**Kick-off: battery dancing robot toy**

Our toy division needs a hero figure for children of three and over. At one switch it dances on the spot to music, stepping from foot to foot and swinging both arms, with flashing lights on head, chest and hands. Shops want something lively on a demonstration table, and parents want it to survive the first week. We plan 200,000 a year. Our own benches put it together with hand tools, so it should build up from units that can be tried before they are closed in.

**Size and supply**
- At most 240 mm tall and 200 mm wide, to suit our shelf box.
- At most 450 g with cells.
- Three AA cells (IEC R6, up to 14.5 x 50.5 mm), 4.5 V, for 3 hours of dancing.

**Dance**
- One left-and-right step takes 0.6 to 0.9 s.
- Each arm swings through 30 degrees.
- It works on a hard, level floor, indoors and dry.

**Children**
- A leg held still, or an arm forced round, must do no harm to the child or the works.
- Each leg and each arm stands a pull of 90 N along it and a push of 25 N across its end.
- Where a leg moves against the body, a gap must either refuse a 5 mm rod or admit a 12 mm rod, at every point of the step.
- The cells sit behind a door that opens only with a tool, and its fastener stays on the door.
- Cells put in backwards must not damage anything.
- The figure survives drops from 850 mm onto a hard floor, with no sharp edges and no loose small parts.

Design to the toy standards EN 71-1 and IEC 62115. Materials, mechanism, processes and suppliers are open.

The designer's answer:

**What the dance asks of the drive**

1. **Load cases.** At 450 g the figure weighs 4.4 N. With a crank throw of 3 mm, lifting it on a flat sole takes 4.4 x 3 = 13 mN m. The harsh case is all the weight on one heel edge, 61 mm behind the leg's guide, with the crank pin only 18 mm behind it: 4.4 x 61/18 x 3 = 45 mN m before friction. I expect about 40 mN m on a hard floor, to be tested. The structure is set by the 90 N pull and the 25 N push.

2. **One motor for legs and arms.** A second motor for the arms would need its own gearing, and something to keep it in step. One 130-size brushed motor gives 0.7 mN m at 7,500 rpm on 4.5 V. One crank shaft drives both legs, and a link from each leg drives the arm above it.

3. **Three gear stages, 91:1.** The stages are 8:36, 8:38 and 8:34. The crank turns at 7,500/90.8 = 83 rpm, or 0.73 s a step. At 90% a stage it gets 0.7 x 90.8 x 0.73 = 46 mN m. Above that the motor slows but keeps turning. Two stages would need wheels of about 76 teeth, 38 mm across at module 0.5, and the case is only 35.7 mm wide inside. The last stage carries the most torque, so it has module 0.6 against 0.5.

**Two feet that come down flat**

4. **Guide peg ahead of the crank.** Each leg hangs on a crank pin, and a slot in it rides on a fixed peg 21 mm ahead. The pins are half a turn apart. When they are level, both soles are flat, and at the extremes each leg tips by about 8 degrees. With the peg 21 mm above the crank, level pins would tip the legs opposite ways, and at the other extreme one foot would hang 6 mm above the other. The soles would never lie flat together.

5. **Leg section.** The acetal strut is an H, 10 x 8 mm, backed by a roof in the hip. With the leg at its lowest, a 25 N push on the sole acts 72 mm below that roof: 1,800 N mm over about 78 mm³ is 23 MPa. But the H's inner flange ends level with the roof, and the 40 mm³ or so left there see 45 MPa. At the boot the 5 x 9 mm tenon sees 25 x 29/37.5 = 19 MPa. Acetal yields near 65 MPa.

6. **Motor direction.** The crank's top must run to the rear. Run the other way, the figure can rock itself over. The motor is bought for one rotation, and its red lead goes to the marked tab.

**Letting go when a child holds on**

7. **Clutch on the crank shaft.** A stalled motor on fresh cells would give about 190 mN m, or 190/3 = 63 N at a crank pin. A fuse alone acts too late for a finger. So the last gear drives through four 45-degree ramp teeth, held by a 5.9 N spring. Without friction they slip at 5.9 x 6.5 = 38 mN m. With grease I estimate 70, and 100 if they run dry. This friction needs testing, because the clutch must hold the 46 mN m of the dance. If it slips sooner, the spring must be stiffer.

8. **Slipping shoulders.** With a rigid arm, 25 N at the hand, 78 mm below the shoulder, would put 25 x 78/8 = 244 N into the link on its 8 mm lever. A sprung ball lets the arm slip at about 40 mN m, or 0.5 N at the hand. A key stops it after 55 degrees either way, so the lamp's leads can't be wound up. Beyond that, stops in the front torso limit the shoulder's lever; until they act the link can take all 244 N, or 44 MPa in its 5.6 mm² upper eye, which must be widened. Its share of the load is to be tested.

**Fitting cells, works and sound into a figure**

9. **Cells in the back, works in front.** Three cells lie side by side at 15.8 mm pitch in a bay 46.4 x 56 mm. The gearbox sits against the bay's floor, with the motor forward to balance the cells. Cells in the boots would lower the weight, but three don't divide between two legs, and their leads would flex at the hips on every step.

10. **Limbs hang on the gearbox.** Legs and arms are fitted to the gearbox before the body closes. Ribs in the front torso, run out at 45 degrees into floor and roof, carry its pull into the shell.

11. **Hips.** The openings leave 12 mm before, behind and above each boot. On its outer side the boot's top is cut down to a shelf 39.5 mm above the floor. At full height it would pass 1.4 to 6.5 mm under the pelvis and could nip a finger. The strut stands bare there, 4 mm from the opening's side, which is too close for a 5 mm rod. The roof closes the linkage off, and an apron on the leg fills its slot.

12. **Head.** One board carries the switch, sound chip, transistors, a guard against reversed cells and resettable fuses. Of these only the switch is in the model yet. A 28 mm speaker sits behind five slots. Seven plugs let the head be wired while open; only the hand and chest lamps, which may change places, share a size. Hand leads run through the hollow shoulder shafts, on the axis, where they only twist. Combs in the neck keep leads out of the seam.

**Making, at 200,000 a year**

- Shells, battery door, face plate, covers, caps, switch knob, boots and gearbox halves: moulded ABS, coloured through. Torso and head walls are 1.8 mm, with 1 to 2 degrees of draft. Torso, head and arms split front and rear, so screw wells and ribs follow the pull.
- Gears, clutch dog, cranks, links, rockers and legs: moulded acetal, which runs on steel and ABS with a little grease.
- Crown lens and hand domes: polycarbonate, since they meet the floor in a drop. Eye and chest lenses: polystyrene.
- Cell contacts: stamped brass, nickel-plated. Springs: coiled wire. Circuit board: FR4.
- Crank shaft: drawn C45 bar, grooved, with a ground flat.
- Bought: motor, speaker, switch, six LEDs, plugs, pins, balls and screws. Twenty-six screws are the same 2.3 x 8 mm.

**Assembly and service**

1. Build each boot and screw its leg into it. Build each arm round its rocker, ball, spring and lamp.
2. Press the shaft into the left crank and add the spring, then the dog with its gear. Set the motor and gears, grease them, close the case and press on the right crank.
3. Hang legs, links and arms on the gearbox, and try the works.
4. Lay the works in the front torso, fit the contacts in the rear one, and close it with five screws from behind.
5. Fit the rear head on the neck, push in the plugs, and close the head with four screws.
6. Fit the cells, hook in the door and screw it shut. The screw has a 1.5 mm neck, where a washer keeps it in the door.

**Check against the brief**

- Height and width: met, 209.5 of 240 and 178 of 200 mm, with the arms clicked into their normal place.
- Mass: estimated at 305 g, 70 g of it cells; to be weighed.
- AA cells: met, with room for the largest R6: three take 46.1 of 46.4 mm, and 3.5 mm stays for each spring.
- 3 hours: 0.45 A x 3 h = 1.35 Ah; to be tested on alkaline cells.
- Step time: 0.73 s at the motor's rated load on 4.5 V. Lightly loaded it runs faster, which is to be tested. On worn cells it is missed: at 1.2 V each and 40 mN m, 12,500 x 3.6/6 x (1 - 40/150) = 5,500 rpm, or 0.99 s. Motor or ratio must change, with the speed regulated.
- Hard, level floor: to be tested. The worst case of 45 mN m before friction leaves almost nothing of the rated 46.
- Arm swing: met, 15 degrees each way.
- Held leg, forced arm: the slip torques are to be tested.
- 90 N pull: to be tested. The weak spot is the arm. It hangs outboard of the torso's bearing, which levers on the gearbox's 4 mm ABS ear, and a lasting pull leaves that ear little margin: the 2.5 mm round its hole must be thickened.
- 25 N push: to be tested. The leg sees 45 MPa, and its pivots, 10 mm above the roof, take 25 x 72/10 = 180 N along their axes. Their screws and the crank's press fit must be worked out for that. The ABS arms, thickened at the elbow, are not made for much more.
- Gaps at the legs: to be tested. The pelvis's outer edge lies 56 mm up, the boot's shelf 39.5 mm, and at the strut the step brings them 3.5 mm closer: 56 - 39.5 - 3.5 = 13 mm for a 12 mm rod. Further back the tipping boot rises by over 5 mm, under a pelvis that curves up; that gap must be worked out. The doubtful spots are the corners of strut and boot tip, where the narrow sides of the opening widen to its front and back. They need trying with both rods through the whole step, and the gap needs the test house's ruling.
- Door: met, held by one screw, which its washer keeps in the door.
- Reversed cells: to be blocked on the board, once its transistor is drawn, and tested.
- Drops: to be tested.
- Wear in the first week: to be tested.
- EN 71-1 and IEC 62115 as a whole: to be tested.
- Units tried before closing: met; the gearbox runs with its limbs on, and the head is plugged in while open.
- Hand tools: met, with screwdrivers, glue, soldering irons and a hand press for the press fits.
- Lights and sound: open. Lamps in crown, eyes, chest and hands and the speaker are drawn; the chip and its circuit must follow.

design.py (build123d, millimetres) builds the pieces and their assembly, and ends with product, the parts list, where each made piece names the folder of its shop programs. Its other words: bodies: what moves as one, the first standing still; joins: how the copies of a body hold; joints: a tree, each at 0 in the pose drawn; holds_by: the pair that keeps a setting, or hand, or load; flexible: thin and springy; stops: copies that meet at the end of a range; loops: pins that close a linkage; couples: gears, screws, belts and cables; followers: pushed along until they touch; springs: their two ends; cables: drawn only; order: each copy with the way it comes from, and how far; show: about six seconds of the product at work; along: threaded on before the wire is fixed; beside: lies by the product; yearly: how many are made in a year; spec: the ratings, loads, sizes and flows of such a product; drives: what moves each axis; tools: tool points with their payload. Part 1 of 3:

FILE: design.py
"""Dancing hero: a battery toy whose one motor rocks two legs and swings two arms, with light and music.

It faces +y, so its right side is +x. Every moulding is drawn with its pull along its own z. Half shells of head and
torso share one master frame: x across, y the height above the floor, z the depth from the seam.
"""
import math
from collections import namedtuple
from functools import cache

from build123d import *


# ---- moulding and screws
WALL = 1.8
DRAFT = 1  # degrees, on walls
PIN_DRAFT = 0.6  # on ribs, bosses and bores
SEAM_DRAFT = 2  # where a shell leaves its seam
FAR = 46  # deeper than any shell
RIB = 1.4
LIP, LIP_H, LEAD_IN = 0.7, 1.2, 0.3
SCREW_D, PILOT_D, CLEAR_D, PILOT_L = 2.3, 1.8, 2.6, 15  # thread-forming screw, its pilot and clearance holes, and the longest pilot
WELL_D, WELL_TUBE_D, WELL_SEAT = 4.8, 7.2, 3  # a screw's well, and its floor's depth from the seam
BOSS_D, SPIGOT = 4.6, 1.2  # the boss that takes the screw, and how far it enters the well's tube
LED_SMALL, LED_LARGE = 3, 5
LED_HEIGHT = {LED_SMALL: 5.16, LED_LARGE: 8.6}

# outline: the right half at the seam, from the top down; middle: height of the crown; full: 2 is an ellipsoid, 4 nearly a box
Form = namedtuple("Form", "outline middle depth full")

# ---- head
HEAD_OUTLINE = ((0, 208.6), (16, 207.3), (24, 204.2), (31, 198.3), (36, 190.7), (38.9, 183), (40.3, 173), (40.4, 162), (39.6, 150), (37.3, 142.7), (32.5, 138.6), (20, 137), (0, 136.7))
HEAD_REAR = Form(HEAD_OUTLINE, 173.3, 37, 2.3)
HEAD_FRONT = HEAD_REAR._replace(depth=37.5, full=2.4)
JAW, TEMPLE, EAR = -1.8, -0.6, 3.3  # how far these lie outside the helmet
# In an outline a point is a corner, and a list holds the points of a curve between two corners.
HELMET_REAR = ((0, 216), (48, 216), (48, 152.5), (38, 153.8), [(34, 155.8), (27, 158.3), (17, 160.2)], (6.8, 160.7), (4, 162.3), (0, 162.5))
HELMET_FRONT = ((0, 216), (48, 216), (48, 152.5), (38, 153.8), [(32, 150), (24, 146.6)], (12, 145), (0, 145))
TEMPLE_PANEL = ((13, 214), (46, 214), (46, 180), (39, 184.9), (31, 189), (25.5, 192.2), (24.3, 194.1), (20.3, 197.1), (17.9, 201.2), (15.8, 206.5))
EAR_FOOT = (33, ((184.6, 0), (183.8, 12), (175, 20), (157, 20), (147.2, 12), (146.4, 0)))  # x, then height and depth
EAR_TOP = (44.5, ((177.6, 0), (177.1, 7), (172, 11), (160, 11), (155.2, 7), (154.7, 0)))
HEAD_SCREWS = [(s * x, y) for x, y in ((24.6, 197.7), (29.5, 152.7)) for s in (-1, 1)]
SPEAKER_AT, SPEAKER_SEAT = (0, 179), 28.6
SLOT_L, SLOT_W, SLOT_X, SLOT_Y, SLOT_ANGLE = 8.8, 2.1, 7.8, 7.2, 40
GATE_DIMPLE, GATE_D = 3.6, 1.3
SWITCH_Y, SWITCH_TRAVEL = 155.1, 4
SWITCH_HOLE, SWITCH_FLOOR = (13, 8), 25.3
KNOB, KNOB_TOP = (8, 6), 31.6
CROWN_W, CROWN_L, CROWN_TOP, CROWN_R = 31.4, 21, 209.5, 78
CROWN_FLANGE_Y, CROWN_FLANGE, STUD_PITCH = 202.6, (36, 13, 1.3), 1.9  # flange
FACE = ((0, 189), (8, 189), (11, 198), (19, 196), [(26, 189), (29.5, 180)], (30, 168), [(27, 159), (21, 152.5)], (11, 148.5), (0, 148.5))
FACE_T, FACE_SCREWS = 1.6, [(0, 182), (0, 160)]
EYE = ((5, 173.5), (24, 177), (24.5, 171.5), (20, 167.5), (6.5, 167.5))
EYE_LED, EYE_SEAT, EYE_PLATE, EYE_PLATE_SIZE, EYE_PLATE_AT = (15, 171.4), 27.6, 1.5, (51.6, 12.4), 172
BOARD, BOARD_Y, BOARD_SEAT = (50, 32, 1.6), 164.5, 15.5
BOARD_SCREW_X, BOARD_REST, SOCKET_HOLE = 17, (19, 173), 0.75
# Ways and place on the board. Only the lamps, which may change places, share a size of plug
SOCKETS = {"J1": (3, (-12.2, 2.5)), "J2": (4, (-2, 2.5)), "J3": (5, (10.2, 2.5)), "J4": (2, (-17, 12)), "J5": (2, (-9, 12)), "J6": (2, (-1, 12)), "J7": (6, (11.5, 12))}
WAYS = {2: "Two-way", 3: "Three-way", 4: "Four-way", 5: "Five-way", 6: "Six-way"}

# ---- torso
TORSO_OUTLINE = ((0, 138.8), (18, 138.8), (27, 138.2), (33.3, 135.5), (37, 129), (38.3, 118), (38, 105), (37.8, 96), (38.9, 87), (40.6, 78), (39, 69.5), (33.3, 61), (21.5, 53.6), (10, 50.4), (0, 49.7))
TORSO_REAR = Form(TORSO_OUTLINE, 95, 33.4, 4)
TORSO_FRONT = TORSO_REAR._replace(depth=37.5, full=3.5)
BELT, PELVIS, SEAT, CHEST = 1.3, 2.3, -1.6, 1.3  # how far these lie outside the waist
BELT_PLATE = ((0, 88), (14, 89), (26.6, 95), (32.8, 97.6), (48, 96.6), (48, 74), (0, 74))
PELVIS_PLATE = ((0, 77), (14, 78), (27, 85), (33, 89), (50, 89.4), (50, 40), (0, 40))
CHEST_PLATE = ((0, 133), (24, 132), (32, 126), [(33, 118)], (30, 109), (12, 103), (7, 99), (0, 99))
DOOR_EDGE = ((33.3, 134.8), (33.6, 124.1), (35.2, 120.4), [(35, 113.5)], (33.5, 107.4), (24.9, 101.4), (27, 94.5), (25, 88.1), (31.3, 76.5), [(29.2, 69.6), (24, 64.6), (16.3, 62)], (6.3, 62))
DOOR_TOP, DOOR_SIDE = (27.4, 138.4), 23.5
FLANK = ((30, 136), (45, 136), (45, 115.4), (33.5, 107.4), (30, 107.4))  # here the door's seat runs out in a blunt ledge
FLANK_LEDGE, FLANK_CORE = ((124, 23.2), (131.6, 17.5)), ((122.6, 20), (131, 11.6))  # height and depth of that ledge, and of the hollow behind it
DOOR_FLAT, POCKET_FLOOR, POCKET_AT = 28, 13, (17.6, 131.6)  # depth of the flat round the bay; floor and inner corner of the shoulder pockets
COLLAR_W, COLLAR_TOP = 53.4, 142
COLLAR_ROWS = ((125, 33.8), (131, 30.4), (137, 25.3), (143, 22.3))  # height, depth
COLLAR_EDGE = ((26.5, 139.4), [(17.7, 138), (9.6, 134.2)], (1.3, 128))
NECK_W, NECK_D, NECK_FLANGE, NECK_TOP = 26, 10, 2.5, COLLAR_TOP + 2 * WALL + 0.3
SHOULDER_SCREW, HIP_SCREW, SEAT_SCREW = (27.6, 133.6), (37.6, 84.5), (0, 51.6)
TORSO_SCREWS = [*((side * x, y) for x, y in (SHOULDER_SCREW, HIP_SCREW) for side in (-1, 1)), SEAT_SCREW]
# The opening that a boot's tip enters. Before, behind and above the boot 12 mm stay free all through the step
HIP_X, HIP_W, HIP_R, HIP_REAR, HIP_FRONT, HIP_SPAN = 22.7, 16.6, 6.5, 25.4, 27, (45, 61)
HIP_ROOF, ROOF_T, SLOT_PLAY = 69.8, 1.6, 0.3  # the rib that closes the hip above, and the leg's play in its slot
SLOT_REAR, SLOT_FRONT = (7.4, 11.2), (10.4, 19.5)  # how deep that slot is for the strut, and for the leg's plate
COMB_Y, COMB_PITCH, COMB_SLOT = 144, 4.8, (1, 5.6)  # combs in the neck keep the leads out of the seam: four pairs in front, the cells' pair behind
LEAD_X, LEAD_CLIPS, WIRE_D = -20.5, (84, 106), 0.9  # the minus lead is clipped behind the bay, clear of the leg; 28 AWG, stranded
TORSO_GATE = (26.4, 110.7)
BAY_Y, BAY_L, BAY_W, BAY_FLOOR, BAY_WALL = 97.4, 56, 46.4, 12.9, 1.6
CELL_D, CELL_L, CELL_PITCH = 14.3, 50.3, 15.8  # IEC R6 (AA) cells; the bay takes the largest, 14.5 x 50.5
CELL_DEPTH = BAY_FLOOR + CELL_D / 2
CONTACT_T, CONTACT_H, PIP_D, PIP_H = 0.4, 12.4, 1.6, 1.2
CONTACT_SLOT, CONTACT_RIB = 1, 1.25  # a pip lies 0.7 behind the ribs, so the shortest plus pole of an R6 cell, 1 mm, reaches it
CONTACT_W, CONTACT_R, TAIL, TAIL_HOLE = 14.3, 0.8, (2.6, 5), 1.2  # solder tail
BARB, BARB_X, BARB_RISE = (2, 8), 4.9, 8  # lanced out of a contact's back, beside each outer pip, and long enough to spring back
BARB_CATCH, BARB_PLAY = 2, 0.1  # its window ends so far past the cells' axis
CELL_SPRING = (5.1, 0.5, BAY_L - 2 * CONTACT_T - PIP_H - CELL_L)  # outside diameter, wire, fitted length; as wide as a tapered spring's tip
CELL_SPRING_COILS, CELL_SPRING_FREE = 3, 6
LATCH_Y, LATCH, LATCH_FLOOR, LATCH_PAD = 61.9, (12.2, 6.4), 18, 27
DOOR_SCREW_Y, DOOR_TAB_END = 56, 52.2
CLEFT, CLEFT_ANGLE = ((47.2, 14), (55, 28)), 19  # a shallow V runs under the pelvis, round the lowest screw: height and depth of its ends, and its flanks' slope
SCREW_NECK, KEEPER = (1.5, 2), (1.5, 4, 0.4)  # the door's screw has a neck, on which a DIN 6799 washer keeps it in the door: bore, outside, thickness
HOOK_AT, HOOK, HOOK_TOE, HOOK_END, HOOK_PLAY = (20.2, 134.1), (4.4, 1.4), 1, 9.6, 0.2
CHEST_Y, CHEST_D, CHEST_FLANGE_D, CHEST_SEAT = 121.5, 17, 20, 29.5

# ---- drive: places are (forward, up), levels are x
MODULE, OUTPUT_MODULE, BACKLASH = 0.5, 0.6, 0.06  # the last stage has the coarser teeth
PINION_FORM, WHEEL_FORM = (0.5, 1.3, 0.9), (-0.5, 0.7, 1.75)  # profile shift, addendum and dedendum, in modules
PINION_TEETH, FIRST_TEETH, SECOND_TEETH, OUTPUT_TEETH = 8, 36, 38, 34  # 91:1
CRANK = (1.5, 82)
SECOND = (CRANK[0], CRANK[1] + OUTPUT_MODULE * (PINION_TEETH + OUTPUT_TEETH) / 2)
FIRST = (SECOND[0] + MODULE * (PINION_TEETH + SECOND_TEETH) / 2, SECOND[1])
MOTOR = (FIRST[0], FIRST[1] + MODULE * (PINION_TEETH + FIRST_TEETH) / 2)
THROW, PEG_REACH = 3, 21
PEG = (CRANK[0] + PEG_REACH, CRANK[1])
CASE_REAR, CASE_FRONT, CASE_LOW, CASE_HIGH, CASE_R = -11.2, 27.5, 69.5, 118.6, 5
CASE_X, CASE_WALL, CASE_SPLIT = 18.6, 1.5, 8
CRADLE_X, CRADLE_SLOPE, CRADLE_R = 12.5, 45, 3  # ribs of the front shell, inboard of the hips, carry the case, and run out at this slope into floor and roof
CASE_SCREWS = [(CASE_REAR + CASE_R, CASE_HIGH - CASE_R), (CASE_FRONT - CASE_R, CASE_HIGH - CASE_R), (CASE_FRONT - CASE_R, CASE_LOW + CASE_R)]
MOTOR_D, MOTOR_FLATS, MOTOR_L, MOTOR_BOSS, MOTOR_TAB = 20.1, 15.1, 25, 6.1, 6.6  # 130 can
MOTOR_SHAFT_D, MOTOR_SHAFT_L, MOTOR_RELIEF = 2, 9, 19  # a hollow in the cover leaves 1.2 beyond the pinion for the shaft's end play
AXLE_D, AXLE_L, AXLE_PLAY, AXLE_POST = 1.5, 16, 0.08, 3.6
AXLE_ENDS = {FIRST: 18.5, SECOND: 16}
PINION_X, PINION_FLOOR, PINION_PRESS = (13, 17.8), 0.8, 0.04
FIRST_X = (9.6, 13.4, 16, 16.9)  # pinion's end, wheel from, wheel to, hub's end
SECOND_X = (3.3, 10.2, 12.8, 13.2)
GATE_RELIEF, GATE_RELIEF_ANGLE = 0.4, 90  # a sector of each hub's end is sunk, to keep the gate's vestige off the thrust face
OUTPUT_X, OUTPUT_FACE, OUTPUT_WEB = (4, 8), 3.5, 2.4
SHAFT_D, SHAFT_FLAT, SHAFT_L, SHAFT_CHAMFER = 3, 1, 38, 0.4  # the flat, so far from the axis, runs from end to end
GROOVE_D, GROOVE_W, GROOVE_PITCH, GROOVE_COUNT = 2.6, 0.8, 2, 2  # at each end of the shaft; the crank's acetal settles into them
PRESS, JOURNAL_PLAY = 0.06, 0.1  # of acetal on steel, and of the bearings that set the last mesh
SLEEVE_D, JOURNAL_D, JOURNAL_X, DISC_X = 4.9, 7, 16.4, 18.8
DOG_D, DOG_T, DOG_SLEEVE_D, DOG_GRIP = 16, 1.6, 5.3, 6
SLEEVE_X = OUTPUT_X[1] + DOG_T
DOG_L = OUTPUT_X[1] + SLEEVE_X
RAMP_R, RAMP_L, RAMP_W, RAMP_H = 6.5, 2.2, 3, 1
RAMP_ROOM = 0.3  # at each end of a pocket, for the corners of a tooth that turns as it rides out
CLUTCH_SPRING = (6.7, 0.6, OUTPUT_X[0] + JOURNAL_X)
CLUTCH_SPRING_COILS, CLUTCH_SPRING_FREE = 8, 28.5  # 5.9 N fitted, 6.6 N with the gear on the crests
PIVOT_D, PIVOT_PLAY = 4.6, 0.2
DISC_D, LINK_EYE_D = 2 * THROW + PIVOT_D + 2, 8.4
LEG_X, LEG_T, LEG_RAIL = 22, 3, 2.8
STRUT_X, STRUT_W, STRUT_T, STRUT_TOPS = 22.9, 10, 8, (9.7, 4.2)  # its inner and outer flanges end so far under the crank pin
STRUT_GROOVE, APRON = 2.8, (3.7, 8, 17)  # the plate stands out before and behind the strut, between these depths under the pin
TENON, TENON_PILOT, TENON_ROOT = (5, 9, 8), 7.5, 1  # its root reaches so far into the strut's drafted end
LINK_X, LINK_T, LINK_W, LINK_TOP_D = LEG_X + LEG_T + PIVOT_PLAY, 2, 4.6, 6
LINK_PIN, LINK_PIN_L, LINK_PIN_HEAD = 3, 5, (5.2, 1.8)  # ISO 8746
LEVER, LEVER_X, LEVER_T, LEVER_W = 8, LINK_X + LINK_T + 0.3, 2.6, 6.4
EAR_R, EAR_T = 6.6, 4  # on each half of the case; it carries the inner end of a rocker
STUD = (LEVER - CRANK[0], 8.5)  # the link's stud on the leg, from the crank pin

# ---- arms: x outward from the rocker's flange, y up
SHOULDER_X, SHOULDER_Z, ARM_SWING, ARM_TWIST = 38.4, 125.5, 23, 16
LINK_L = math.hypot(THROW, SHOULDER_Z - CRANK[1] - STUD[1])
ROCKER_D, ROCKER_HUB_D, ROCKER_END_D, ROCKER_BORE, ROCKER_SLIT = 10, 9.4, 8, 3.6, 1.6
LEVER_STOP = 18.5  # degrees from level at which the lever of a forced arm meets the front shell
FLANGE_D, FLANGE_X = 15.6, (-0.7, 2.1)
FLANGE_FLAT, ARM_SLIP = 2.3, 55  # the flange is cut back behind; when the arm has slipped so many degrees either way, its key meets that flat
DETENT_Y, DETENT_DEPTH, DETENT_END, BALL_D, BALL_DIP = 4.2, 2, 8.8, 3, 0.9  # a sprung ball in each front shell dips into the flange
BALL_X = FLANGE_X[1] + BALL_D / 2 - BALL_DIP
DETENT_SPRING, DETENT_SPRING_COILS, DETENT_SPRING_FREE = (2.9, 0.4, 5), 5, 6.5
WEDGE_T, WEDGE_W, WEDGE_TIP, WEDGE_RAMP = 2.1, 2.4, 0.5, 2.4  # on the rear shell; it slides down behind the spring and loads it
ARM_WALL, ARM_ROOT = 1.6, -3
ARM_ROWS = (((-4, 7.6), (-4, -7.6), 7.3), ((1, 10.2), (-1.2, -10.3), 9.8), ((7.2, 11.1), (0.6, -11.9), 11.1), ((13.6, 8.6), (1.9, -13.1), 11.4), ((17.6, 1), (3.1, -14.4), 10.5),
            ((20.2, -6.8), (4.8, -16.4), 9.1), ((23.2, -13.4), (7.3, -19.6), 8.1), ((26, -19.2), (10.1, -24.2), 7.6), ((27.6, -25), (13, -29.8), 7.2))  # outer point, inner point, depth
ARM_SCREW = (7.2, -0.8)
SHOULDER_CAP, SHOULDER_CAP_AT, SHOULDER_CAP_ANGLE = (12, 16), (15.7, 0.5), 20
ELBOW, FOREARM_ANGLE = (19.9, -25), 18.5
ELBOW_CAP_D, ELBOW_CAP_H, ELBOW_CAP_Y = 11.4, 4.4, -0.6
ELBOW_SEATS = ((6.9, ELBOW_CAP_Y), (-7.4, ELBOW_CAP_Y))  # outer and inner
ELBOW_CROWN_W, ELBOW_CROWN = 14, ((-4.5, 9.5), (1.5, 4.5), (5.5, 4.5), (11, 7))  # along the forearm and above the seam
CAP_NECK_D, CAP_FLANGE = 5, (8, 1.2)
SHOULDER_NECK, ELBOW_NECK = 1.5, 3  # the wall that each cap's neck passes; at the elbow it bears the forearm's bending
FOREARM = ((9.2, -1), (10.7, 6), (12.9, 14), (14.7, 22), (15.3, 27.2))  # radius, distance from the elbow
COVER_T, COVER_SCREW = 1.45, 16.6
COVER_EDGE = ((0, 6.4), (3, 6.2), (6.7, 2.8), (7.9, -2.2), (19, -3.6), (19, -26.6), (10.3, -27), (10.3, -24.8), (0, -24.9))
COVER_BADGE = ((0, 12), (5.8, 12), (5.8, 1), (4.4, -4.2), (0, -4.8))
CUFF_R, CUFF_AT, CUFF_END = 21.9, 33.8, 36.4
DOME_R, DOME_CENTRE, DOME_FLANGE, DOME_FLANGE_AT = 18, 39, (19.4, 1.3), 33.6
DOME_FACETS = ((72, 12, 0), (50, 12, 15), (26, 6, 0), (0, 1, 0))  # angle from the tip, count, first azimuth
FACET_R, FACET_DEPTH, DOME_WALL = 36, 1, 2.1
HAND_LED = 27

# ---- boots: x outward from the middle, y forward from the strut
BOOT_X = 28.8
BOOT_ROWS = ((1.8, -23.3, 23.3, -42.5, 35), (8, -23, 23, -41.6, 34.3), (14, -22.4, 21.8, -39.6, 32), (20, -20.8, 19.6, -36.2, 27.8), (26, -18.6, 17, -31.2, 22.6),
             (32, -16.3, 14, -24.2, 17.8), (38, -14.3, 10.4, -16, 13.8), (44, -12.7, 5.6, -9.6, 10.6), (50, -11.5, 0.7, -7, 7.8), (55, -10.6, -1.4, -6.4, 6.8))  # height, inner, outer
BOOT_FULL, BOOT_WIDEST = 2.25, -4
BAND_TOP, BAND_LAP, BAND_T, SOLE_RIM, SOLE_H = 24, 7, 1.3, 1.2, 3.2
UPPER_T, UPPER_STEP, UPPER_TOP, UPPER_SLANT = 1.2, 0.5, 51.2, 23
UPPER_NOTCH = ((-12.8, 54), (-4.8, 39.5))  # x, z: from here outward the top is cut down to a shelf, so that a 12 mm rod passes under the pelvis all through the step
UPPER_EDGE = ((-48, 17), (-8, 6.6), (40, 25))  # the arc of its lower edge: y, z
STRAPS, STRAP_ANGLE = (22.4, 15.8), 13  # height of each step at the ring; they rise toward the heel
RING_AT, RING_D = (-12, 18.8), 11.5
SOCKET_FLOOR, SOCKET_TOP, BOOT_POST = 21, 27, 25
BOOT_SCREWS = [(0, -12), (-1, 12.5)]


# ================================================================ shaping tools
def slope(degrees):
    return math.tan(math.radians(degrees))


def post(at, d, z0, z1, draft=0):
    """A round pin, d across at z0, that leans in by its draft toward z1."""
    plane, long = Plane((*at, z0), z_dir=(0, 0, z1 - z0)), abs(z1 - z0)
    return Solid.make_cone(d / 2, d / 2 - long * slope(draft), long, plane) if draft else Solid.make_cylinder(d / 2, long, plane)


def peg(at, d, z0, z1, draft=0):
    """A post with a lead-in at its tip."""
    shoulder = z1 - math.copysign(LEAD_IN, z1 - z0)
    return post(at, d, z0, shoulder, draft) + post(at, d - 2 * abs(shoulder - z0) * slope(draft), shoulder, z1, 45)


def mouth(at, d, z, way):
    """The lead-in of a bore that runs from z up (1) or down (-1)."""
    return post(at, d + 2 * LEAD_IN, z, z + way * (LEAD_IN + 0.1), 45)


def pad(at, w, h, z0, z1, draft=0, r=0, angle=0):
    """A block with corners of radius r, w x h at z0, that leans in by its draft toward z1."""
    with BuildPart() as block:
        for z, lean in ((z0, 0), (z1, abs(z1 - z0) * slope(draft))):
            with BuildSketch(Plane.XY.offset(z)), Locations(at):
                if r >= min(w, h) / 2:
                    SlotOverall(w - 2 * lean, h - 2 * lean, rotation=angle)
                elif r:
                    RectangleRounded(w - 2 * lean, h - 2 * lean, r - lean, rotation=angle)
                else:
                    Rectangle(w - 2 * lean, h - 2 * lean, rotation=angle)
        loft(ruled=True)
    return block.part


def turned(profile, axis=Axis.Z, half=False):
    """A body of revolution from (radius, place along the axis); half: only what lies above z = 0."""
    corners = {Axis.X: [(s, r) for r, s in profile], Axis.Y: profile, Axis.Z: [(r, 0, s) for r, s in profile]}[axis]
    return Solid.revolve(Face(Wire.make_polygon(corners)), 180 if half else 360, axis.reverse() if axis == Axis.Y else axis)


def common(first, *others):
    with BuildPart() as shared:
        add(first)
        for other in others:
            add(other, mode=Mode.INTERSECT)
    return shared.part


def less(first, *others):
    with BuildPart() as rest:
        add(first)
        for other in others:
            add(other, mode=Mode.SUBTRACT)
    return rest.part


def both(solid):
    return [solid, solid.mirror(Plane.YZ)]


def whole(half):
    """The closed outline of a symmetric right half."""
    flip = lambda p: [flip(q) for q in reversed(p)] if isinstance(p, list) else (-p[0], p[1])
    return [*half, *(flip(p) for p in reversed(half) if isinstance(p, list) or p[0])]


def normals(points):
    """For each point of a clockwise outline, the shift that moves its sides out by 1."""
    sides = [(Vector(b) - Vector(a)).normalized() for a, b in zip(points, [*points[1:], points[0]])]
    outs = [Vector(-s.Y, s.X) for s in sides]
    return [(a + b) / max(1 + a.dot(b), 0.5) for a, b in zip([outs[-1], *outs], outs)]


def prism(outline, z0, z1, draft=DRAFT, spread=0):
    """A clockwise polygon, moved out by spread at z0, that leans in by its draft toward z1."""
    ends = ((z0, spread), (z1, spread - abs(z1 - z0) * slope(draft)))
    return Solid.make_loft([Wire.make_polygon([Vector(*p, z) + n * by for p, n in zip(outline, normals(outline))]) for z, by in ends], ruled=True)


def rim(form, grow, size=1, z=0):
    """A form's outline, moved out by grow, then shrunk about its middle to size."""
    middle, points = Vector(0, form.middle), whole(form.outline)
    right = [middle + (Vector(p) + n * grow - middle) * size + Vector(0, 0, z) for p, n in zip(form.outline, normals(points))]
    return Wire([Edge.make_spline(right, [(1, 0, 0), (-1, 0, 0)]), Edge.make_spline([Vector(-p.X, p.Y, z) for p in reversed(right)], [(-1, 0, 0), (1, 0, 0)])])


@cache
def dome(form, grow=0):
    """The solid half of a form: its outline, shrinking from the seam to the crown."""
    depth, n, sections = form.depth + grow, form.full, []
    last = math.acos(0.025 ** (1 / (n - 1)))
    for k in range(13):
        out, up = math.cos(last * k / 12), math.sin(last * k / 12)
        reach = (out ** n + up ** n) ** (-1 / n)
        sections.append(rim(form, grow, out * reach * (1 - up * reach * slope(SEAM_DRAFT)), up * reach * depth))
    return Solid.make_loft(sections)


def depth_at(form, at, grow=0):
    """How deep a form is at a place."""
    way = Vector(abs(at[0]), at[1] - form.middle)
    edge = [Vector(x, y - form.middle) for x, y in form.outline]
    a, b = next((a, b) for a, b in zip(edge, edge[1:]) if way.cross(b).Z <= 0)
    size = way.length / (a.cross(b).Z / way.normalized().cross(b - a).Z + grow) / (1 - 0.7 * slope(SEAM_DRAFT))
    return (form.depth + grow) * max(1 - size ** form.full, 0) ** (1 / form.full)


def on(form, grow=0):
    return lambda at: depth_at(form, at, grow)


def armour(outline, surface, bevel=0, spread=0, way=1):
    """All that lies within an outline, with drafted sides that are bevelled where they pass a surface.
    way: 1 bounds a raised plate, -1 a sunk one."""
    points = [q for p in outline for q in (p if isinstance(p, list) else [p])]
    corners = [points.index(p) for p in outline if not isinstance(p, list)]
    high, lean, wires = 3, slope(1.5), []
    depths = [max(surface(p), high + 1) for p in points]
    levels = (lambda d: (-1, high * slope(bevel) + (d - high + 1) * lean), lambda d: (d - high, high * slope(bevel)), lambda d: (d + high, -high * slope(bevel)), lambda d: (FAR, -high * slope(bevel) - (FAR - d - high) * lean))
    for level in levels if bevel else (lambda d: (-1, (d + 1) * lean), lambda d: (FAR, (d - FAR) * lean)):
        ring = [Vector(*p, level(d)[0]) + n * (spread + way * level(d)[1]) for p, n, d in zip(points, normals(points), depths)]
        runs = [(ring + ring[:1])[a:b + 1] for a, b in zip(corners, [*corners[1:], len(points)])]
        wires.append(Wire([Edge.make_spline(run, parameters=list(range(len(run)))) if len(run) > 2 else Edge.make_line(*run) for run in runs]))
    return Solid.make_loft(wires, ruled=True)


def arch(a, b, depth):
    """A half oval over the line from a to b, with draft at both feet."""
    a, b, lean = Vector(a), Vector(b), math.radians(3)
    turns = [lean + (math.pi - 2 * lean) * k / 8 for k in range(9)]
    points = [(a + b) / 2 + (a - b) / 2 * (math.cos(t) / math.cos(lean)) + Vector(0, 0, depth * (math.sin(t) - math.sin(lean)) / (1 - math.sin(lean))) for t in turns]
    ways = [(b - a).normalized() * math.sin(lean) + Vector(0, 0, up) for up in (1, -1)]
    return Wire([Edge.make_spline(points, ways, parameters=list(range(9))), Edge.make_line(b, a)])


def hollowed(skin, room):
    """A moulding: what the cavity forms, less what the core forms."""
    with BuildPart() as moulding:
        add(skin)
        add(room, mode=Mode.SUBTRACT)
    return moulding.part


def mirrored(part, plane=Plane.YZ):
    return Part(part.mirror(plane).solids())


def wells(places):
    """Screw wells, with the clearance hole in their floor."""
    return [s for at in places for s in (post(at, WELL_D, WELL_SEAT, FAR, -PIN_DRAFT), post(at, CLEAR_D, SPIGOT, WELL_SEAT))]


def well_tubes(places):
    return [less(post(at, WELL_TUBE_D, 0, FAR, -PIN_DRAFT), post(at, BOSS_D + 0.2, 0, SPIGOT)) for at in places]


def boss(at, z0, z1):
    """A screw boss that stands from z0 to the wall, cored to z1 or as far as a pin reaches."""
    return less(post(at, BOSS_D, z0, FAR, -PIN_DRAFT), post(at, PILOT_D, z0, min(z1, z0 + PILOT_L), PIN_DRAFT))


def lamp_socket(at, d, z0):
    """The bore in which a lamp is glued."""
    return post(at, d + 0.16, z0, z0 + 18, PIN_DRAFT) + mouth(at, d + 0.16, z0, 1)


def spigots(places):
    return [less(peg(at, BOSS_D, 0, -SPIGOT, SEAM_DRAFT), post(at, PILOT_D, 0, -SPIGOT, -SEAM_DRAFT)) for at in places]


def lip(form, grow, stretch, rebate=False):
    """The front shell's lip along a stretch (x0, y0, x1, y1) of each side, or the rear shell's rebate for it."""
    play, (x0, y0, x1, y1) = 0.1 * rebate, stretch
    with BuildPart() as strip:
        extrude(Face(rim(form, grow - WALL + LIP + play)), LIP_H + play, dir=(0, 0, 1 if rebate else -1))
        extrude(Face(rim(form, grow - WALL + 0.02 - 10 * play)), 2, both=True, mode=Mode.SUBTRACT)
        add(pad(((x0 + x1) / 2, (y0 + y1) / 2), x1 - x0 + 4 * play, y1 - y0 + 4 * play, -2, 2), mode=Mode.INTERSECT)
    return both(strip.part)


def dimple(at, z):
    """The dish round a pin gate, with the gate's stub standing in it."""
    return less(Solid.make_sphere(5, Plane((*at, z + math.sqrt(25 - (GATE_DIMPLE / 2) ** 2)))), post(at, GATE_D, z - 1, z + 0.05))


# ================================================================ head
HEAD_LIP = (31, 186, 45, 200)


def ear(form, wall=0):
    ends = [Wire.make_polygon([(x, y + math.copysign(1.25 * wall, 166 - y), max(z - 1.25 * wall, 0)) for y, z in points]) for x, points in (EAR_FOOT, EAR_TOP)]
    return both(common(Solid.make_loft(ends, ruled=True), dome(form, EAR - wall)))


def head_outside(form, helmet):
    """Jaw, helmet with a groove round each temple, ears, and the channel that sits on the collar."""
    groove = less(armour(TEMPLE_PANEL, on(form), 8, 0.5, -1), armour(TEMPLE_PANEL, on(form), 8, -0.9), dome(form, TEMPLE))
    with BuildPart() as head:
        add(dome(form))
        add(both(groove), mode=Mode.SUBTRACT)
        add(armour(whole(helmet), on(form, -0.9), 25), mode=Mode.INTERSECT)
        add(dome(form, JAW))
        add(ear(form))
        add(pad((0, COLLAR_TOP - 9.9), COLLAR_W + 0.4, 20, 0, FAR, -DRAFT), mode=Mode.SUBTRACT)
    return head.part


def head_inside(form, helmet, ties):
    """The hollow, with the floor that holds the neck and the window and grooves for the crown lens."""
    w, long, t = CROWN_FLANGE
    with BuildPart() as room:
        add(common(dome(form, -WALL), armour(whole(helmet), on(form, -WALL), 25, -WALL)))
        add(dome(form, JAW - WALL))
        add(ear(form, WALL))
        add(pad((0, COLLAR_TOP + WALL - 10), COLLAR_W + 2 * WALL, 20, 0, FAR, -DRAFT), mode=Mode.SUBTRACT)
        add(both(pad((w / 2 - 0.5, CROWN_FLANGE_Y + 3.6), 4, 10, 0, FAR, -DRAFT)), mode=Mode.SUBTRACT)
        add(ties, mode=Mode.SUBTRACT)
        add(pad((0, CROWN_FLANGE_Y + 4), CROWN_W + 0.4, 12, 0, CROWN_L / 2 + 0.1, DRAFT))
        add(pad((0, CROWN_FLANGE_Y + t / 2), w + 0.4, t + 0.2, 0, long / 2 + 0.1, PIN_DRAFT))
        add(pad((0, COLLAR_TOP + 1), NECK_W + 0.2, 6, 0, NECK_D + 0.1, DRAFT))
    return room.part


def ties(places, form, width):
    """Ribs that tie screw bosses to the nearest wall."""
    angles = [math.degrees(math.atan2(y - form.middle, x)) for x, y in places]
    return [pad((x + 6 * math.cos(math.radians(a)), y + 6 * math.sin(math.radians(a))), 9, width, 0, FAR, -PIN_DRAFT, angle=a) for (x, y), a in zip(places, angles)]


@cache
def head_rear_skin():
    x, y = SPEAKER_AT
    slots = [((x, y), 0)] + [((x + i * SLOT_X, y + k * SLOT_Y), -i * k * SLOT_ANGLE) for i in (-1, 1) for k in (-1, 1)]
    with BuildPart() as opening:  # the switch's opening flares outward
        for z, more in ((SWITCH_FLOOR, 0), (SWITCH_FLOOR + 2, 0.2), (SWITCH_FLOOR + 12, 8.5)):
            with BuildSketch(Plane.XY.offset(z)), Locations((0, SWITCH_Y)):
                SlotOverall(SWITCH_HOLE[0] + more, SWITCH_HOLE[1] + more)
        loft(ruled=True)
    with BuildPart() as skin:
        add(head_outside(HEAD_REAR, HELMET_REAR))
        add([pad(at, SLOT_L, SLOT_W, SPEAKER_SEAT + 1.5, FAR, -DRAFT, SLOT_W, angle) for at, angle in slots], mode=Mode.SUBTRACT)
        add(opening.part, mode=Mode.SUBTRACT)
        add(wells(HEAD_SCREWS), mode=Mode.SUBTRACT)
        add(dimple((0, HEAD_REAR.middle), HEAD_REAR.depth - 0.1), mode=Mode.SUBTRACT)
    return skin.part


@cache
def head_rear_room():
    ring = less(post(SPEAKER_AT, SPEAKER_D + 2.8, SPEAKER_SEAT - 2, FAR, -DRAFT), post(SPEAKER_AT, SPEAKER_D - 2.2, SPEAKER_SEAT, FAR, DRAFT))
    with BuildPart() as room:
        add(head_inside(HEAD_REAR, HELMET_REAR, ties(HEAD_SCREWS, HEAD_REAR, 2.4)))
        add(well_tubes(HEAD_SCREWS), mode=Mode.SUBTRACT)
        add([post(at, BOSS_D + 0.2, 0, SPIGOT) for at in HEAD_SCREWS])
        add(ring, mode=Mode.SUBTRACT)
        add(pad((0, SWITCH_Y), SWITCH_HOLE[0] + 4, SWITCH_HOLE[1] + 4, SWITCH_FLOOR, FAR, -22, 12), mode=Mode.SUBTRACT)
        add(post(SPEAKER_AT, SPEAKER_D + 0.2, SPEAKER_SEAT - 3, SPEAKER_SEAT))
        add(pad((0, SWITCH_Y), KNOB_FLANGE[0] + SWITCH_TRAVEL + 1, 10, SWITCH_FLOOR - 6, SWITCH_FLOOR, DRAFT, 10))  # the knob's flange slides here
        for side in (-1, 1):
            add(boss((side * BOARD_SCREW_X, SWITCH_Y), BOARD_SEAT, BOARD_SEAT + 10.5), mode=Mode.SUBTRACT)
            add(post((side * BOARD_REST[0], BOARD_REST[1]), 2.4, BOARD_SEAT, FAR, -PIN_DRAFT), mode=Mode.SUBTRACT)
        add(lip(HEAD_REAR, 0, HEAD_LIP, rebate=True))
    return room.part


def make_head_rear():
    return hollowed(head_rear_skin(), head_rear_room())


@cache
def head_front_skin():
    with BuildPart() as skin:
        add(head_outside(HEAD_FRONT, HELMET_FRONT))
        add([post(at, BOSS_D + 0.3, EYE_SEAT, FAR, -PIN_DRAFT) for at in FACE_SCREWS], mode=Mode.SUBTRACT)
        add(spigots(HEAD_SCREWS))
        add(lip(HEAD_FRONT, 0, HEAD_LIP))
    return skin.part


def eye_windows():
    return both(prism(EYE, EYE_SEAT - 6, FAR, spread=0.3))


@cache
def head_front_room():
    with BuildPart() as room:
        add(head_inside(HEAD_FRONT, HELMET_FRONT, ties(HEAD_SCREWS, HEAD_FRONT, 1.6)))
        add([boss(at, 0, depth_at(HEAD_FRONT, at, JAW) - 4) for at in HEAD_SCREWS], mode=Mode.SUBTRACT)
        add([post(at, WELL_TUBE_D + 0.2, EYE_SEAT, FAR, -PIN_DRAFT) for at in FACE_SCREWS], mode=Mode.SUBTRACT)
        add(eye_windows())
    return room.part


def make_head_front():
    return hollowed(head_front_skin(), head_front_room())


@cache
def face_plate_skin():
    with BuildPart() as skin:
        add(common(dome(HEAD_FRONT, FACE_T), armour(whole(FACE), on(HEAD_FRONT))))
        add(less(prism(whole(((0, 156), (12, 156.8), (14, 155.4), (0, 154.6))), 20, FAR, -DRAFT), dome(HEAD_FRONT, FACE_T - 0.5)), mode=Mode.SUBTRACT)  # mouth
    return skin.part


@cache
def face_plate_room():
    with BuildPart() as room:
        add(dome(HEAD_FRONT, 0.05))
        add([boss(at, EYE_SEAT + 0.05, depth_at(HEAD_FRONT, at, -1)) for at in FACE_SCREWS], mode=Mode.SUBTRACT)
        add(eye_windows())
    return room.part


def make_face_plate():
    return hollowed(face_plate_skin(), face_plate_room())


@cache
def eye_lens_skin():
    low = EYE_SEAT - EYE_PLATE
    with BuildPart() as skin:
        with BuildSketch(Plane.XY.offset(low)):
            with Locations((0, EYE_PLATE_AT)):
                RectangleRounded(*EYE_PLATE_SIZE, 2)
            with Locations(Vector(FACE_SCREWS[0]).add(FACE_SCREWS[1]) / 2):
                SlotCenterToCenter(FACE_SCREWS[0][1] - FACE_SCREWS[1][1], 8, rotation=90)
        extrude(amount=EYE_PLATE)
        add(both(common(prism(EYE, EYE_SEAT - 0.5, FAR), dome(HEAD_FRONT, FACE_T - 0.3))))
        add([post(at, CLEAR_D, low, EYE_SEAT) for at in FACE_SCREWS], mode=Mode.SUBTRACT)
    return skin.part


@cache
def eye_lens_room():
    low = EYE_SEAT - EYE_PLATE
    with BuildPart() as room:  # each eye is hollow round its lamp's socket
        add(prism(EYE, low, FAR, spread=-1.1))
        add(pad(EYE_LED, LED_SMALL + 2.6, 14, low, FAR, -DRAFT), mode=Mode.SUBTRACT)
        add(lamp_socket(EYE_LED, LED_SMALL, low))
        add(dome(HEAD_FRONT, 0), mode=Mode.INTERSECT)
        mirror(about=Plane.YZ)
    return room.part


def make_eye_lens():
    return hollowed(eye_lens_skin(), eye_lens_room())


CROWN_H = CROWN_TOP - CROWN_FLANGE_Y - 0.4


def crown_ball(inward=0):
    return Solid.make_sphere(CROWN_R - inward, Plane((0, 0, CROWN_H - CROWN_R), x_dir=(0, 0, -1), z_dir=(1, 0, 0)))


@cache
def crown_lens_skin():
    spots = [(i * STUD_PITCH, (k + 0.5) * STUD_PITCH) for i in range(-7, 8) for k in range(-5, 5)]
    with BuildPart() as skin:
        add(common(pad((0, 0), CROWN_W, CROWN_L, 0, 10, DRAFT, 1), crown_ball()))
        add(pad((0, 0), *CROWN_FLANGE[:2], 0, CROWN_FLANGE[2]))
        with Locations([(x, y, CROWN_H - (x * x + y * y) / (2 * CROWN_R) - 0.2) for x, y in spots]):  # studs scatter the light
            Cone(0.9, 0.15, 0.55, align=(Align.CENTER, Align.CENTER, Align.MIN))
    return skin.part


@cache
def crown_lens_room():
    with BuildPart() as room:
        add(pad((0, 0), CROWN_W - 2.8, CROWN_L - 2.8, 0, 10, DRAFT, 0.6))
        add(less(post((0, 0), LED_SMALL + 2.6, 0, 10, -DRAFT), lamp_socket((0, 0), LED_SMALL, 0)), mode=Mode.SUBTRACT)
        add(crown_ball(1.4), mode=Mode.INTERSECT)
    return room.part


def make_crown_lens():
    return hollowed(crown_lens_skin(), crown_lens_room())


KNOB_FOOT, KNOB_FLANGE = SWITCH_FLOOR - 1.4, (17.6, 9.4)


def make_knob():
    high, lever_top = KNOB_TOP - KNOB_FOOT, BOARD_SEAT + SLIDE_BODY[2] + SLIDE_LEVER[2] - KNOB_FOOT
    with BuildPart() as knob:
        add(pad((0, 0), *KNOB, 0, high, DRAFT, KNOB[1]))
        fillet(knob.edges().group_by(Axis.Z)[-1], 0.8)
        with Locations(*[(x, 0, high - 0.2) for x in (-1.6, 0, 1.6)]):  # grip
            Box(0.9, 3.6, 1.2)
        add(pad((0, 0), *KNOB_FLANGE, 0, 1.2, r=KNOB_FLANGE[1]))  # flange
        add(pad((0, 0), SLIDE_LEVER[0] + 0.2, SLIDE_LEVER[1] + 0.2, 0, lever_top + 0.1, PIN_DRAFT), mode=Mode.SUBTRACT)  # slips over the switch's lever
        add(pad((0, 0), SLIDE_LEVER[0] - 1, SLIDE_LEVER[1] - 1, lever_top, high - 1.6, DRAFT), mode=Mode.SUBTRACT)
    return knob.part


def socket_pins(ways, at):
    return [(at[0] + 2 * k - (ways - 1), at[1]) for k in range(ways)]


BOARD_SWITCH = (0, SWITCH_Y - BOARD_Y)
BOARD_HOLES = [(side * BOARD_SCREW_X, BOARD_SWITCH[1]) for side in (-1, 1)]


def make_board():
    with BuildPart() as board:
        with BuildSketch():
            Rectangle(*BOARD[:2])
            with Locations(BOARD_HOLES):
                Circle(CLEAR_D / 2, mode=Mode.SUBTRACT)
            with Locations([(x, BOARD_SWITCH[1]) for x in SLIDE_PINS]):
                Circle(SLIDE_HOLE / 2, mode=Mode.SUBTRACT)
            with Locations([pin for ways, at in SOCKETS.values() for pin in socket_pins(ways, at)]):
                Circle(SOCKET_HOLE / 2, mode=Mode.SUBTRACT)
        extrude(amount=BOARD[2])
    return board.part


# ================================================================ torso
TORSO_LIPS = ((0, (30, 99.5, 45, 111)), (PELVIS, (33, 58, 46, 79.5)), (PELVIS, (5.5, 45, 13, 56)))
BEARING_X, BEARING_T = LEVER_X + LEVER_T + 1.3, 2  # the wall that carries each rocker


def cowl(wall=0):
    """The body of the collar, with a groove down its middle."""
    half, sections = COLLAR_W / 2 - wall, []
    for y, deep in COLLAR_ROWS:
        right = [(half, 0), (0.93 * half, 0.42 * (deep - wall)), (0.7 * half, 0.76 * (deep - wall)), (0.38 * half, 0.94 * (deep - wall)), (3.4, deep - wall), (1.7, deep - wall - 0.6)]
        points = [(x, y, z) for x, z in [*right, (0, deep - wall - 1.3), *((-x, z) for x, z in reversed(right))]]
        sections.append(Wire([Edge.make_spline(points, [(-0.05, 0, 1), (-0.05, 0, -1)]), Edge.make_line(points[-1], points[0])]))
    return Solid.make_loft(sections)


def collar(form):
    """The cowl round the neck, with a V for its lower edge."""
    edge = whole(((0, 150), (32, 150), (32, COLLAR_EDGE[0][1] - 0.4), *COLLAR_EDGE))
    foot = pad((0, COLLAR_TOP - 3), COLLAR_W - 5, 5, 0, POCKET_FLOOR - 0.6, DRAFT, 1)  # closes the gap over the shoulders
    return [common(cowl(), armour(edge, on(form, 1)), pad((0, COLLAR_TOP - 15), 70, 30, 0, FAR, DRAFT)), foot]


def collar_room():
    """The collar is cored under its top, and to its full depth where the V is wide."""
    top = COLLAR_TOP - WALL
    return [common(cowl(WALL), prism(whole(((0, top), (11, top), (11, 136.6), (0, 130))), 0, FAR)), pad((0, top - 3), COLLAR_W - 9, 6, 0, POCKET_FLOOR - WALL - 0.7, DRAFT)]


def torso_layers(form, wall=0):
    """Waist, belt and pelvis, one over the other."""
    with BuildPart() as torso:
        add(dome(form, -wall))
        if not wall:
            add(common(dome(form, BELT), armour(whole(BELT_PLATE), on(form, BELT / 2), 28)))
        add(common(dome(form, PELVIS - wall), armour(whole(PELVIS_PLATE), on(form, PELVIS - 0.5 - wall), 32, -wall)))
    return torso.part


def neck():
    """The keyed spigot and flange that the head closes round."""
    return [pad((0, COLLAR_TOP), NECK_W, 6, 0, NECK_D, DRAFT), pad((0, NECK_TOP - WALL / 2 - 0.1), NECK_W + 2 * NECK_FLANGE, WALL + 0.2, 0, NECK_D + NECK_FLANGE, DRAFT)]


def torso_openings(hip_deep, oval=1):
    """Neck, shoulders with their bearings, and the openings for the boots.
    oval: the shoulder's socket is so much deeper than high, to clear an arm that is forced round."""
    hub, journal, inner, outer = (ROCKER_HUB_D + 2 * PIVOT_PLAY) / 2, (ROCKER_D + PIVOT_PLAY) / 2, LEVER_X + LEVER_T - 0.2, BEARING_X + 2
    shoulder = turned([(0, LEG_X), (hub, LEG_X), (hub, inner), (journal, inner), (journal, outer), (0, outer)], Axis.X, half=True)
    lead_in = pad(((inner + outer) / 2, 0), outer - inner + 1, 2 * journal + 1, 0, 0.9, 40)
    socket = turned([(0, BEARING_X + 1.3), (9.9, BEARING_X + 1.4), (13, 39.5), (13, 43), (0, 44)], Axis.X, half=True)
    if oval != 1:
        socket = scale(socket, (1, 1, oval), about=(0, 0, 0), mode=Mode.PRIVATE)
    with BuildPart() as hip:
        with BuildSketch(Plane.XZ.offset(-HIP_SPAN[0])) as gap:
            Polygon(*((HIP_X + side * (HIP_W / 2 - z * slope(DRAFT)), z) for side, z in ((-1, 0), (1, 0), (1, hip_deep), (-1, hip_deep))), align=None)
            fillet(gap.vertices().group_by(Axis.Y)[-1], HIP_R)
        extrude(amount=HIP_SPAN[0] - HIP_SPAN[1])
    return [pad((0, COLLAR_TOP), NECK_W - 2 * WALL, 14, 0, NECK_D - WALL, DRAFT), *(s for cut in (shoulder, lead_in, socket) for s in both(Pos(0, SHOULDER_Z) * cut)), *both(hip.part)]


def hip_roofs(slot):
    """They keep fingers out of the linkage, and back the struts when a boot is pushed sideways.
    The leg's apron fills the slot so far that a 5 mm rod doesn't pass."""
    (strut_deep, plate_deep), inner = slot, CASE_X + 0.6
    with BuildPart() as roof:
        add(pad(((inner + FAR) / 2, HIP_ROOF), FAR - inner, ROOF_T, 0, FAR, -PIN_DRAFT))
        add(pad((STRUT_X, HIP_ROOF), STRUT_T + 2 * SLOT_PLAY, 4, strut_deep, 0, -PIN_DRAFT), mode=Mode.SUBTRACT)
        add(pad((LEG_X + LEG_T / 2, HIP_ROOF), LEG_T + 2 * SLOT_PLAY, 4, plate_deep, 0, -PIN_DRAFT), mode=Mode.SUBTRACT)
        add(pad((STRUT_X, HIP_ROOF), STRUT_T + 2, 6, 0, 1, 40), mode=Mode.SUBTRACT)  # lead-in
    return both(roof.part)

def bearing_walls(rear):
    """Each runs into the roof, and webs tie it to the flank and to the shoulder's screw."""
    low, (x, y) = SHOULDER_Z - 14.5, SHOULDER_SCREW
    wall = pad((BEARING_X, (low - 1 + COLLAR_TOP) / 2), BEARING_T, COLLAR_TOP - low + 1, 0, FAR, -PIN_DRAFT)
    webs = [pad((BEARING_X + 4, at), 8, RIB, 0, FAR, -PIN_DRAFT) for at in ((low,) if rear else (low, SHOULDER_Z))]
    corner = pad((BEARING_X + 2.5, y + 0.6), 5, 7, 0, FAR, -PIN_DRAFT)
    tie = pad((x + 2.3, y + (-0.4 if rear else 1.2)), 1.6, 5.2, 0, FAR, -PIN_DRAFT)
    return [s for rib in (wall, *webs, corner, tie) for s in both(rib)]


def comb(count):
    """The web across the neck, with a slot for each pair of leads."""
    wide, deep = COMB_SLOT
    places = [((k - (count - 1) / 2) * COMB_PITCH, COMB_Y) for k in range(count)]
    slots = [pad(at, wide, 4, deep, 0, -DRAFT) + pad(at, wide + 1.2, 4, 1, 1.7, 40) for at in places]
    return less(pad((0, COMB_Y), NECK_W - 2, RIB, 1, NECK_D - 1, -PIN_DRAFT), *slots)


def under_ledge(ledge):
    """What lies nearer to the seam than a ledge that is level at first, and then sinks toward the shoulder."""
    (y0, z0), (y1, z1) = ledge
    profile = [(100, -1), (100, z0), (y0, z0), (y1, z1), (y1, -1)]
    return Solid.extrude(Face(Wire.make_polygon([(-60, y, z) for y, z in profile])), (120, 0, 0))


def cleft(wall=0):
    ends = [Wire.make_polygon([(x, y + 1.2 * wall - abs(x) * slope(CLEFT_ANGLE), z) for x in (-14, 0, 14)] + [(0, 30, z)]) for y, z in CLEFT]
    return Solid.make_loft(ends, ruled=True)


def door_recess(wall=0):
    """The door's seat, sunk into the back: flat round the bay, with a pocket on each shoulder. With wall: all that backs it."""
    pockets = both(pad((POCKET_AT[0] + 12 - wall / 2, POCKET_AT[1] + 6 - wall / 2), 24 + wall, 12 + wall, POCKET_FLOOR - wall - 1, FAR, -DRAFT))
    seat = less(common(dome(TORSO_REAR, SEAT - wall), pad((0, 95), 100, 110, -2, DOOR_FLAT - wall)), *pockets)
    outline = whole(((DOOR_TOP[0] - 3, DOOR_TOP[1] + 3), *DOOR_EDGE))
    if wall:
        within = armour(outline, on(TORSO_REAR, -wall), 32, wall, -1) + pad((0, 125), 90, 44, 0, FAR, -DRAFT)
    else:
        within = armour(outline, on(TORSO_REAR), 14, way=-1) + both(prism(FLANK, 0, FAR, -DRAFT, -0.4))
    return less(common(within, pad((0, 95), 100, 110, POCKET_FLOOR - wall, FAR)), under_ledge(FLANK_CORE if wall else FLANK_LEDGE), seat)


def bay():
    """The pocket for three cells, with dividers, and ribs that keep the contacts against its ends."""
    top = DOOR_FLAT - 2
    with BuildPart() as pocket:
        add(pad((0, BAY_Y), BAY_W, BAY_L, BAY_FLOOR, FAR, -PIN_DRAFT))
        for side in (-1, 1):  # the bridges cross the left divider at the top and the right one at the bottom
            x, rib_y = side * CELL_PITCH / 2, BAY_Y + side * (BAY_L / 2 - CONTACT_SLOT - CONTACT_RIB / 2)
            add(pad((x, BAY_Y + side * 1.5), RIB, BAY_L - 0.4, BAY_FLOOR, top, PIN_DRAFT), mode=Mode.SUBTRACT)
            add([pad((k * CELL_PITCH / 2, rib_y), 7.2, CONTACT_RIB, BAY_FLOOR, top, PIN_DRAFT) for k in (-3, -1, 1, 3)], mode=Mode.SUBTRACT)
        add(pad((0, BAY_Y), 2 * CELL_PITCH, CELL_L - 1.6, CELL_DEPTH - 2, FAR, -DRAFT))  # beside the cells the dividers are low
        add(pad((0, BAY_Y), BAY_W + 2.4, BAY_L + 2.4, DOOR_FLAT - 0.7, FAR, -DRAFT, 2))
        add([pad((k * CELL_PITCH, BAY_Y), 7, BAY_L + 3.2, top - 1, FAR, -DRAFT) for k in (-1, 0, 1)])
        for side in (-1, 1):  # slots for the terminals' tails
            add(pad((side * CELL_PITCH, BAY_Y + side * (BAY_L - CONTACT_SLOT) / 2), TAIL[0] + 0.6, CONTACT_SLOT, BAY_FLOOR - BAY_WALL, BAY_FLOOR))
    return pocket.part


@cache
def torso_rear_skin():
    with BuildPart() as skin:
        add(torso_layers(TORSO_REAR))
        add(door_recess(), mode=Mode.SUBTRACT)
        add(collar(TORSO_REAR))
        add(neck())
        add(bay(), mode=Mode.SUBTRACT)
        add(pad((0, DOOR_SCREW_Y), LATCH[0] + 0.4, 28, LATCH_PAD, FAR, -DRAFT), mode=Mode.SUBTRACT)  # the latch's channel runs up to the bay's rim
        add(cleft(), mode=Mode.SUBTRACT)
        add(pad((0, LATCH_Y), LATCH[0] - 0.4, LATCH[1] - 0.3, LATCH_FLOOR, FAR, -DRAFT), mode=Mode.SUBTRACT)
        add(post((0, DOOR_SCREW_Y), PILOT_D, LATCH_PAD - 7, FAR), mode=Mode.SUBTRACT)
        add(both(pad((HOOK_AT[0], HOOK_AT[1] - HOOK_TOE / 2), HOOK[0] + 2 * HOOK_PLAY, HOOK[1] + HOOK_TOE + 2 * HOOK_PLAY, POCKET_FLOOR - WALL, POCKET_FLOOR + 1)), mode=Mode.SUBTRACT)  # slots for the door's hooks
        add(wells(TORSO_SCREWS), mode=Mode.SUBTRACT)
        add(both(pad((HIP_SCREW[0] + 3, HIP_SCREW[1]), 5, 3.4, 13, FAR, -DRAFT)), mode=Mode.SUBTRACT)  # blunts the feather edge of each hip well
        add(both(dimple(TORSO_GATE, DOOR_FLAT)), mode=Mode.SUBTRACT)
    return skin.part


@cache
def torso_rear_room():
    with BuildPart() as room:
        add(torso_layers(TORSO_REAR, WALL))
        add([door_recess(WALL), cleft(WALL)], mode=Mode.SUBTRACT)
        add(both(less(pad((BEARING_X + 2, SHOULDER_Z - 3), 4, 22, 0, FAR, -PIN_DRAFT), under_ledge(FLANK_CORE))), mode=Mode.SUBTRACT)  # outside the bearing's wall the core ends blunt
        add(collar_room())
        add(pad((0, BAY_Y), BAY_W + 2 * BAY_WALL, BAY_L + 5, BAY_FLOOR - BAY_WALL, FAR, -PIN_DRAFT, 1), mode=Mode.SUBTRACT)
        add(pad((0, LATCH_Y + 1), LATCH[0] + 3, LATCH[1] + 5, LATCH_FLOOR - BAY_WALL, FAR, -DRAFT), mode=Mode.SUBTRACT)
        add(pad((0, DOOR_SCREW_Y), BOSS_D, 6, LATCH_PAD - 8.2, FAR, -DRAFT), mode=Mode.SUBTRACT)
        add(pad((0, DOOR_SCREW_Y - 1), LATCH[0] + 3.6, 12, LATCH_PAD - WALL, FAR, -DRAFT), mode=Mode.SUBTRACT)
        add(hip_roofs(SLOT_REAR), mode=Mode.SUBTRACT)
        for end in (-1, 1):  # windows in the bay's ends take the contacts' barbs
            spots = [middle * end + x for middle, cells in ((CELL_PITCH, 1), (-CELL_PITCH / 2, 2)) for x, _ in barbs(cells)]
            add([pad((x, BAY_Y + end * (BAY_L / 2 + 1.4)), BARB[0] + 0.7, 3, SLOT_REAR[0] - 1, CELL_DEPTH + BARB_CATCH, PIN_DRAFT) for x in spots])
        add([pad((LEAD_X + side * (WIRE_D + 1.2) / 2, y), 1.2, 3, BAY_FLOOR - BAY_WALL + 0.1, BAY_FLOOR - BAY_WALL - 2.2, PIN_DRAFT) for side in (-1, 1) for y in LEAD_CLIPS], mode=Mode.SUBTRACT)
        add(bearing_walls(True), mode=Mode.SUBTRACT)
        add(well_tubes(TORSO_SCREWS), mode=Mode.SUBTRACT)
        add(both(pad((HIP_SCREW[0] + 2.6, HIP_SCREW[1] - 2.4), 4, 2.8, 0, FAR, -PIN_DRAFT)), mode=Mode.SUBTRACT)  # joins each hip well to the flank
        add([post(at, BOSS_D + 0.2, 0, SPIGOT) for at in TORSO_SCREWS])
        add(torso_openings(HIP_REAR))
        add(comb(1), mode=Mode.SUBTRACT)
        for grow, stretch in TORSO_LIPS:
            add(lip(TORSO_REAR, grow, stretch, rebate=True))
    return room.part


def make_torso_rear():
    return hollowed(torso_rear_skin(), torso_rear_room())


@cache
def torso_front_skin():
    with BuildPart() as skin:
        add(torso_layers(TORSO_FRONT))
        add(common(dome(TORSO_FRONT, CHEST), armour(whole(CHEST_PLATE), on(TORSO_FRONT, CHEST / 2), 25)))
        add(collar(TORSO_FRONT))
        add(common(dome(TORSO_FRONT, CHEST + 1), post((0, CHEST_Y), CHEST_D + 6, 20, FAR, 3)))  # bezel
        add(neck())
        add(spigots(TORSO_SCREWS))
        for grow, stretch in TORSO_LIPS:
            add(lip(TORSO_FRONT, grow, stretch))
    return skin.part


@cache
def torso_front_room():
    middle, high, cross_ribs = (CASE_LOW + CASE_HIGH) / 2, CASE_HIGH - CASE_LOW, (CASE_LOW + 4.5, MOTOR[1])
    stop = LEVER * math.sin(math.radians(LEVER_STOP)) + LEVER_W / 2
    with BuildPart() as seat:  # the case's place
        add(pad((0, middle), 2 * CASE_X + 0.1, high + 0.1, CASE_FRONT + 0.05, 0, -PIN_DRAFT))
        fillet(seat.edges().group_by(Axis.Z)[-1].filter_by(Axis.X), CRADLE_R)
    with BuildPart() as cradle:  # ribs that hold the gearbox against the bay's floor
        add(both(pad((CRADLE_X, middle), RIB, 2 * high, 14, FAR, -PIN_DRAFT)))
        add(pad((0, middle), 2 * CASE_X, high + 8, 14, FAR, -CRADLE_SLOPE), mode=Mode.INTERSECT)
        add(pad((0, sum(cross_ribs) / 2), 2 * CASE_X, cross_ribs[1] - cross_ribs[0], 0, FAR), mode=Mode.SUBTRACT)  # they end on the cross ribs
        add([pad((0, y), 2 * CASE_X + 5, RIB, 21, FAR, -PIN_DRAFT) for y in cross_ribs])
        add(seat.part, mode=Mode.SUBTRACT)
        add([pad((0, middle), 2 * CASE_X + 2, high + 2.4, 14, 16, 30), pad((0, middle), 2 * CASE_X + 2, high - 4, 21, 22.6, 30)], mode=Mode.SUBTRACT)  # lead-ins
    with BuildPart() as room:
        add(torso_layers(TORSO_FRONT, WALL))
        add(collar_room())
        add(cradle.part, mode=Mode.SUBTRACT)
        add(bearing_walls(False), mode=Mode.SUBTRACT)
        add(both(pad((BEARING_X - 2, SHOULDER_Z - stop - RIB / 2), 2.6, RIB, 5, FAR, -PIN_DRAFT)), mode=Mode.SUBTRACT)  # stops the lever below, as the shoulder screw's boss does above
        add(ties(TORSO_SCREWS, TORSO_FRONT, 2.4), mode=Mode.SUBTRACT)
        add([boss(at, 0, PILOT_L) for at in TORSO_SCREWS], mode=Mode.SUBTRACT)
        add(post((0, CHEST_Y), CHEST_FLANGE_D + 0.2, CHEST_SEAT, FAR, -DRAFT), mode=Mode.SUBTRACT)
        add(post((0, CHEST_Y), CHEST_FLANGE_D + 0.6, CHEST_SEAT - 8, CHEST_SEAT, DRAFT))
        add(post((0, CHEST_Y), CHEST_D + 0.2, CHEST_SEAT - 1, FAR, DRAFT))
        add(torso_openings(HIP_FRONT, 1.22))
        add([*hip_roofs(SLOT_FRONT), comb(4)], mode=Mode.SUBTRACT)
    return room.part


def make_torso_front():
    return hollowed(torso_front_skin(), torso_front_room())


CHEST_FOOT, CHEST_LED = CHEST_SEAT - 1.2, CHEST_SEAT - 3
